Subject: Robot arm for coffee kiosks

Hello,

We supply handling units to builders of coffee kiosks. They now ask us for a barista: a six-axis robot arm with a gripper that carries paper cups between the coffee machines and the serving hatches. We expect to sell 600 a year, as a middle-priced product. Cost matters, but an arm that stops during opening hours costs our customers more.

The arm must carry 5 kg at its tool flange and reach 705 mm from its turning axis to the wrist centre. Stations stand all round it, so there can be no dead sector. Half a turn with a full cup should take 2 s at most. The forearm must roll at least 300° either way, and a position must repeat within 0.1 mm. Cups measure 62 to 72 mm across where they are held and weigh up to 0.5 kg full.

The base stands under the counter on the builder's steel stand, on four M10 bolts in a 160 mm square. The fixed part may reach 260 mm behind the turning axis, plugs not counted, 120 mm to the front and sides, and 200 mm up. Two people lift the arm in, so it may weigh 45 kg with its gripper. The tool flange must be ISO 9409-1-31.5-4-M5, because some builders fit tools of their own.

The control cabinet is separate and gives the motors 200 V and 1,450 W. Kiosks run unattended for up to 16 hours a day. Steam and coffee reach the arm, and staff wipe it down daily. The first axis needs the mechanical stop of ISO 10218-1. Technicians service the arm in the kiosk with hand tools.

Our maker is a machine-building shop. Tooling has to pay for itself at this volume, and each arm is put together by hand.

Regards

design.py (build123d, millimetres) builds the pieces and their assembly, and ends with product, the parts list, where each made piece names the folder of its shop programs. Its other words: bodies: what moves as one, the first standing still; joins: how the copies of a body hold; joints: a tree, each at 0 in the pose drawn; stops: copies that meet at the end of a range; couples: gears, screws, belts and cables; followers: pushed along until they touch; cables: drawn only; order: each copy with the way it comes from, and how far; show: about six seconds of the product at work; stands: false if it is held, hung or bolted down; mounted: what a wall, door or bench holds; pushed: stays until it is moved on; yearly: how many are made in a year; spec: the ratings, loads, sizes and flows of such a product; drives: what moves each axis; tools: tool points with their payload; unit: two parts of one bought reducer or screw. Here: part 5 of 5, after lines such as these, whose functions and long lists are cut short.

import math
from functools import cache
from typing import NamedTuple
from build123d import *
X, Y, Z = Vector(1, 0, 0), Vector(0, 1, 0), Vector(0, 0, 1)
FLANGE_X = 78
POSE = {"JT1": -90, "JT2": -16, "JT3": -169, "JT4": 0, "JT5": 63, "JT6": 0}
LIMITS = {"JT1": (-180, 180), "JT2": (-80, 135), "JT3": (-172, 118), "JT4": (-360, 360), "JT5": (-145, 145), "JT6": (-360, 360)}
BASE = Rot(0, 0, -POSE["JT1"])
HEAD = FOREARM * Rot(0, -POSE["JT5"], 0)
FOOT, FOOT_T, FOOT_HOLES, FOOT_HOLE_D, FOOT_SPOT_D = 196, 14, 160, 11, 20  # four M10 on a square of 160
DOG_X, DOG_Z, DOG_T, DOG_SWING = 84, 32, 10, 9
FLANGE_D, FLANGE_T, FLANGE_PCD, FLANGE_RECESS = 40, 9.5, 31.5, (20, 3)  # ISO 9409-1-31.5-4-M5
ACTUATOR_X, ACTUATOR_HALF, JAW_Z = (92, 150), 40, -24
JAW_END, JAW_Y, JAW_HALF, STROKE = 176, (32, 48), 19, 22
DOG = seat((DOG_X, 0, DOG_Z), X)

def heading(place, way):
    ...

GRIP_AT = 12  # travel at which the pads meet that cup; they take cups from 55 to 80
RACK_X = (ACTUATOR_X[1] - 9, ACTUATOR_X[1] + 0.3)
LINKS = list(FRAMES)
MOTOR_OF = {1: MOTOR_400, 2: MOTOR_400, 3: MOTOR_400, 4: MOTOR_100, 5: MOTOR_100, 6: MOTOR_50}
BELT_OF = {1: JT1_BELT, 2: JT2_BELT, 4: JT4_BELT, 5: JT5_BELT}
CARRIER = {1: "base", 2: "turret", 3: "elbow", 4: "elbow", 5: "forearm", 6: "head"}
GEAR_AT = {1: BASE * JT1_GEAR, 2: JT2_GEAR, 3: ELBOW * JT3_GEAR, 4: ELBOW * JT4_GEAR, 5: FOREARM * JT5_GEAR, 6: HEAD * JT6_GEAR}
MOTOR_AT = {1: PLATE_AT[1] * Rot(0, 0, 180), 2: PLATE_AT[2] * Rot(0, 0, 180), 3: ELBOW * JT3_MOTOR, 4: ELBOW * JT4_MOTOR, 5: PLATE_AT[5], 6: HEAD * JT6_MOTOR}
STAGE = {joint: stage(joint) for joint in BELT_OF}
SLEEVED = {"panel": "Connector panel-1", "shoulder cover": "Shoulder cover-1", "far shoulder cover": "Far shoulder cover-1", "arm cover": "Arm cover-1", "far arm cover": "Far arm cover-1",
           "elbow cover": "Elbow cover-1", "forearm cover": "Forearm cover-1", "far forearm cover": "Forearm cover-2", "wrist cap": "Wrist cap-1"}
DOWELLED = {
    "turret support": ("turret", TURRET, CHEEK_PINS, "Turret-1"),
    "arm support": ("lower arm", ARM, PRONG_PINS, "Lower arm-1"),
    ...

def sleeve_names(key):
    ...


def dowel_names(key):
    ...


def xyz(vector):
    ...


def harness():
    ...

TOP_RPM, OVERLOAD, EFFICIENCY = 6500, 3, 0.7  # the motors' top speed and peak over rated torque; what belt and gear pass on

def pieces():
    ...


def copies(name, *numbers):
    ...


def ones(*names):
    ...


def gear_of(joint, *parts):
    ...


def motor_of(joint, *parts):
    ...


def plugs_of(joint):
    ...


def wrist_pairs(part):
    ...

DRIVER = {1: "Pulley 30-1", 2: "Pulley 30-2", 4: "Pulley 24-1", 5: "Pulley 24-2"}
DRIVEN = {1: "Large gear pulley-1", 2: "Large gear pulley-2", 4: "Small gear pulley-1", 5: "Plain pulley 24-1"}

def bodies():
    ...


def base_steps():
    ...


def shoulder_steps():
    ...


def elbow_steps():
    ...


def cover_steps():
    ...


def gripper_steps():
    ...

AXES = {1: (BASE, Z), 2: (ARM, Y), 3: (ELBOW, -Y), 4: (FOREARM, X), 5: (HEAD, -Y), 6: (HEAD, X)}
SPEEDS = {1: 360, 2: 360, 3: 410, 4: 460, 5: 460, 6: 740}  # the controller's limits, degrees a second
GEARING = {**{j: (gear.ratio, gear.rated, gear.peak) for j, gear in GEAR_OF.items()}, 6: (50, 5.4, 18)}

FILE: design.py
def drive(j):
    """What the motor gives through its belt and gear, or what the gear bears if that is less."""
    ratio, rated, peak = GEARING[j]
    ratio *= BELT_OF[j].driven / BELT_OF[j].driver if j in BELT_OF else 1
    torque = MOTOR_OF[j].torque * ratio * EFFICIENCY
    return {"joint": f"JT{j}", "by": motor_of(j, "stator", "rotor"), "rated": round(min(rated, torque), 1), "peak": round(min(peak, OVERLOAD * torque), 1),
            "speed": min(SPEEDS[j], round(6 * TOP_RPM / ratio)), "brake": True}


def hinge(name, parent, child, frame, way, **more):
    return {"name": name, "type": "hinge", "on": parent, "moves": child, "at": xyz(frame.position), "axis": list(heading(frame, way)), **more}


def joints():
    return [*[hinge(f"JT{j}", LINKS[j - 1], LINKS[j], *AXES[j], range=[end - POSE[f"JT{j}"] for end in LIMITS[f"JT{j}"]]) for j in AXES],
            *[hinge(f"JT{j} input", CARRIER[j], f"JT{j} input", GEAR_AT[j], Z) for j in STAGE],
            *[hinge(f"JT{j} rotor", CARRIER[j], f"JT{j} rotor", MOTOR_AT[j], Z) for j in MOTOR_OF],
            *[{"name": name, "type": "slide", "on": "flange", "moves": name, "at": xyz((HEAD * Pos(RACK_X[0], 0, JAW_Z)).position), "axis": xyz(way), "range": [0, STROKE]}
              for name, way in (("near jaw", Y), ("far jaw", -Y))],
            hinge("stop dog", "base", "stop dog", BASE * DOG, Z, range=[0, 2 * DOG_SWING])]


def gear_couple(j):
    """The wave generator turns against its flexspline; JT3's gear rides on the link that moves."""
    sense = round(heading(*AXES[j]).dot(heading(GEAR_AT[j], Z))) * (1 if j == 3 else -1)
    return {"follows": f"JT{j} input" if j in STAGE else f"JT{j} rotor", "drive": f"JT{j}", "ratio": sense * GEARING[j][0],
            "between": gear_of(j, "wave generator", "flexspline"), "unit": True}


def move(seconds, *angles):
    return {"move": {name: angle - POSE[name] for name, angle in zip(POSE, angles)}, "seconds": seconds}


product = {
    "name": "Six-axis barista robot arm with cup gripper",
    "yearly": 600,
    "pieces": pieces(),
    "bodies": bodies(),
    "joins": [["Turret seal-1", "Base-1", "press"], ["Flange seal-1", "Bearing retainer-1", "press"], ["Sealing cap-1", "Forearm-1", "press"], ["Cable bush-1", "Trunnion-1", "press"],
              # The far bearings are too thin to press: one ring is fixed by retaining compound and the other floats, so that the supports and the trunnion pull off by hand.
              ["Support bearing inner ring-1", "Lower arm-1", "glue"], ["Support bearing inner ring-2", "Elbow housing-1", "glue"], ["Wrist bearing outer ring-1", "Wrist head-1", "glue"],
              # Dowels and diamond pins, m6 in H7, are a light press; blind holes, the keeper ring and the JT6 motor's side keep those of the arm from walking out
              *[[name, host, "press"] for key, (*_, host) in DOWELLED.items() for name in dowel_names(key)],
              *[[name, host, "press"] for key, host in SLEEVED.items() for name in sleeve_names(key)],
              ["Seal ring-1", "Turret-1", "glue"], ["Buffer-1", "Base-1", "glue"], ["Buffer-2", "Base-1", "glue"],
              ["Deck cover-1", "Turret-1", "glue"],  # its screws hold it, and a peelable silicone bead seals its rim
              ["Shoulder disc-1", "Shoulder cover-1", "glue"], ["Shoulder disc-2", "Far shoulder cover-1", "glue"], ["Deck patch-1", "Deck cover-1", "glue"],
              *[[f"Finger pad-{n}", "Near finger-1" if n < 3 else "Far finger-1", "glue"] for n in (1, 2, 3, 4)],
              *[[plug, *motor_of(j, "encoder"), "snap"] for j in MOTOR_OF for plug in plugs_of(j)], *[[*pair, "snap"] for pair in zip(wrist_pairs("plug"), wrist_pairs("socket"))],
              ["Cable tie-1", "Forearm-1", "tie"]],
    # The ranges are the controller's limits; with the arm folded, it also keeps the wrist and gripper off the lower arm and base.
    # JT1 also has the mechanical stop that ISO 10218-1 asks of the first axis: the lug brings the dog onto a buffer 3 degrees past each limit.
    # The ranges hold for the bare flange: with this gripper JT5 is kept within 120 degrees, or 130 while JT6 is at 0
    "joints": joints(),
    "stops": [{"joint": "stop dog", "at": end, "between": ["Stop dog-1", buffer]} for end, buffer in zip((0, 2 * DOG_SWING), copies("Buffer", 1, 2))],
    "followers": [{"joint": "stop dog", "between": ones("Stop dog", "Turret"), "pushed": True}],
    "couples": [*[gear_couple(j) for j in AXES],
                *[{"follows": f"JT{j} rotor", "drive": f"JT{j} input", "between": [DRIVER[j], DRIVEN[j]], "belt": f"JT{j} belt-1"} for j in STAGE],
                {"follows": "far jaw", "drive": "near jaw", "ratio": 1, "between": ones("Actuator far jaw", "Actuator near jaw"), "unit": True}],
    "drives": [*[drive(j) for j in AXES], {"joint": "near jaw", "by": ones("Actuator body", "Actuator near jaw"), "rated": 40, "peak": 40, "speed": 50}],
    "tools": [{"on": "Tool flange-1", "at": xyz((HEAD * Pos(FLANGE_X, 0, 0)).position), "payload_kg": 5}],
    # The controller, in a cabinet of its own, holds the six servo drives, their fuses and overload trips, the fused 24 V and 5 V supplies and the stop circuit that cuts the drives.
    # Motors: 200 V three-phase from each drive, through the power socket and an orange cable each; JT1 to JT3 2.8 A (8.5 A peak), JT4 and JT5 0.9 A (2.8 A), JT6 0.6 A (1.9 A).
    # Brakes: 24 V, 0.3 A each, from the drives' brake outputs, on two more cores of the orange cables (JT3's on a thin orange cable of its own, to the same plug), with one return pin for all; they close when the current is cut.
    # Encoders: 5 V, 0.6 A in all, and a data pair each, from the signal socket through the encoder board and a grey cable each; the board's 3.6 V cell keeps the turn counts.
    # Gripper: 24 V, 0.5 A and two signals, from the signal socket through the white cable and the spring cord.
    # Earth: green and yellow wires of 1.5 mm2, from the power socket to studs on the base and the panel, and from the base to the lower arm; a core of each orange cable earths a motor's frame and the link that carries it.
    # Orange, grey and white cables are robot torsion cables, rated for +/-360 degrees a metre and for flexing from straight to a radius of 7.5 diameters: fine-wire ETFE cores in a tinned copper screen and a thin PUR jacket.
    # JT1 and JT2 4 x 0.75 + 2 x 0.25 mm2, JT3 4 x 0.5 and its brake 2 x 0.25, JT4 to JT6 6 x 0.25, encoders three twisted pairs of 0.08.
    # Screens: each runs on through the shells of its plugs, and power and encoder lines share no plug. The motors' are earthed on the motor's frame and on the power socket's shell;
    # the encoders' end on the board's screen net, which its standoffs earth on the panel.
    # The cables of JT5 and JT6 part at the four wrist plugs. With these pulled, their tie cut, the spool unscrewed and the JT4 motor lifted out, ten screws in the elbow free the forearm as a unit, with its wrist, cables and JT4 gear.
    "cables": harness(),
    # The wrist's four cables come coiled, finished and tested. Pulled straight, they are threaded back through trunnion, tube and spool by their round plugs, then laid round the JT5 axis and the spool, and tied with JT5 and JT4 at 0.
    # JT2's two cables come coiled, and are set in the column before the JT2 motor goes in. A draw cord leads the trunk round its bow and down through that coil; it is set by its marks and tied with JT1 at 0.
    "order": base_steps() + shoulder_steps() + elbow_steps() + cover_steps() + gripper_steps(),
    "show": [move(1, -90, 30, -125, 0, 65, 0), {"move": {"near jaw": GRIP_AT}, "seconds": 0.5}, move(0.8, -90, -10, -150, 0, 50, 0), move(1.6, 90, -10, -150, 0, 50, 0),
             move(1, 110, 25, -120, 35, 60, -19), {"move": {"near jaw": 0}, "seconds": 0.5}, move(0.8, 90, -10, -150, 0, 50, 0), move(1.4, *POSE.values())],
    "stands": False,
    "mounted": ["Base-1"],
    "spec": {"grams": 35200, "volts": 200, "watts": 1450, "mates": [["Tool flange-1", f"PCD {FLANGE_PCD}"], ["Base-1", f"holes {FOOT_HOLES}"]]},
}
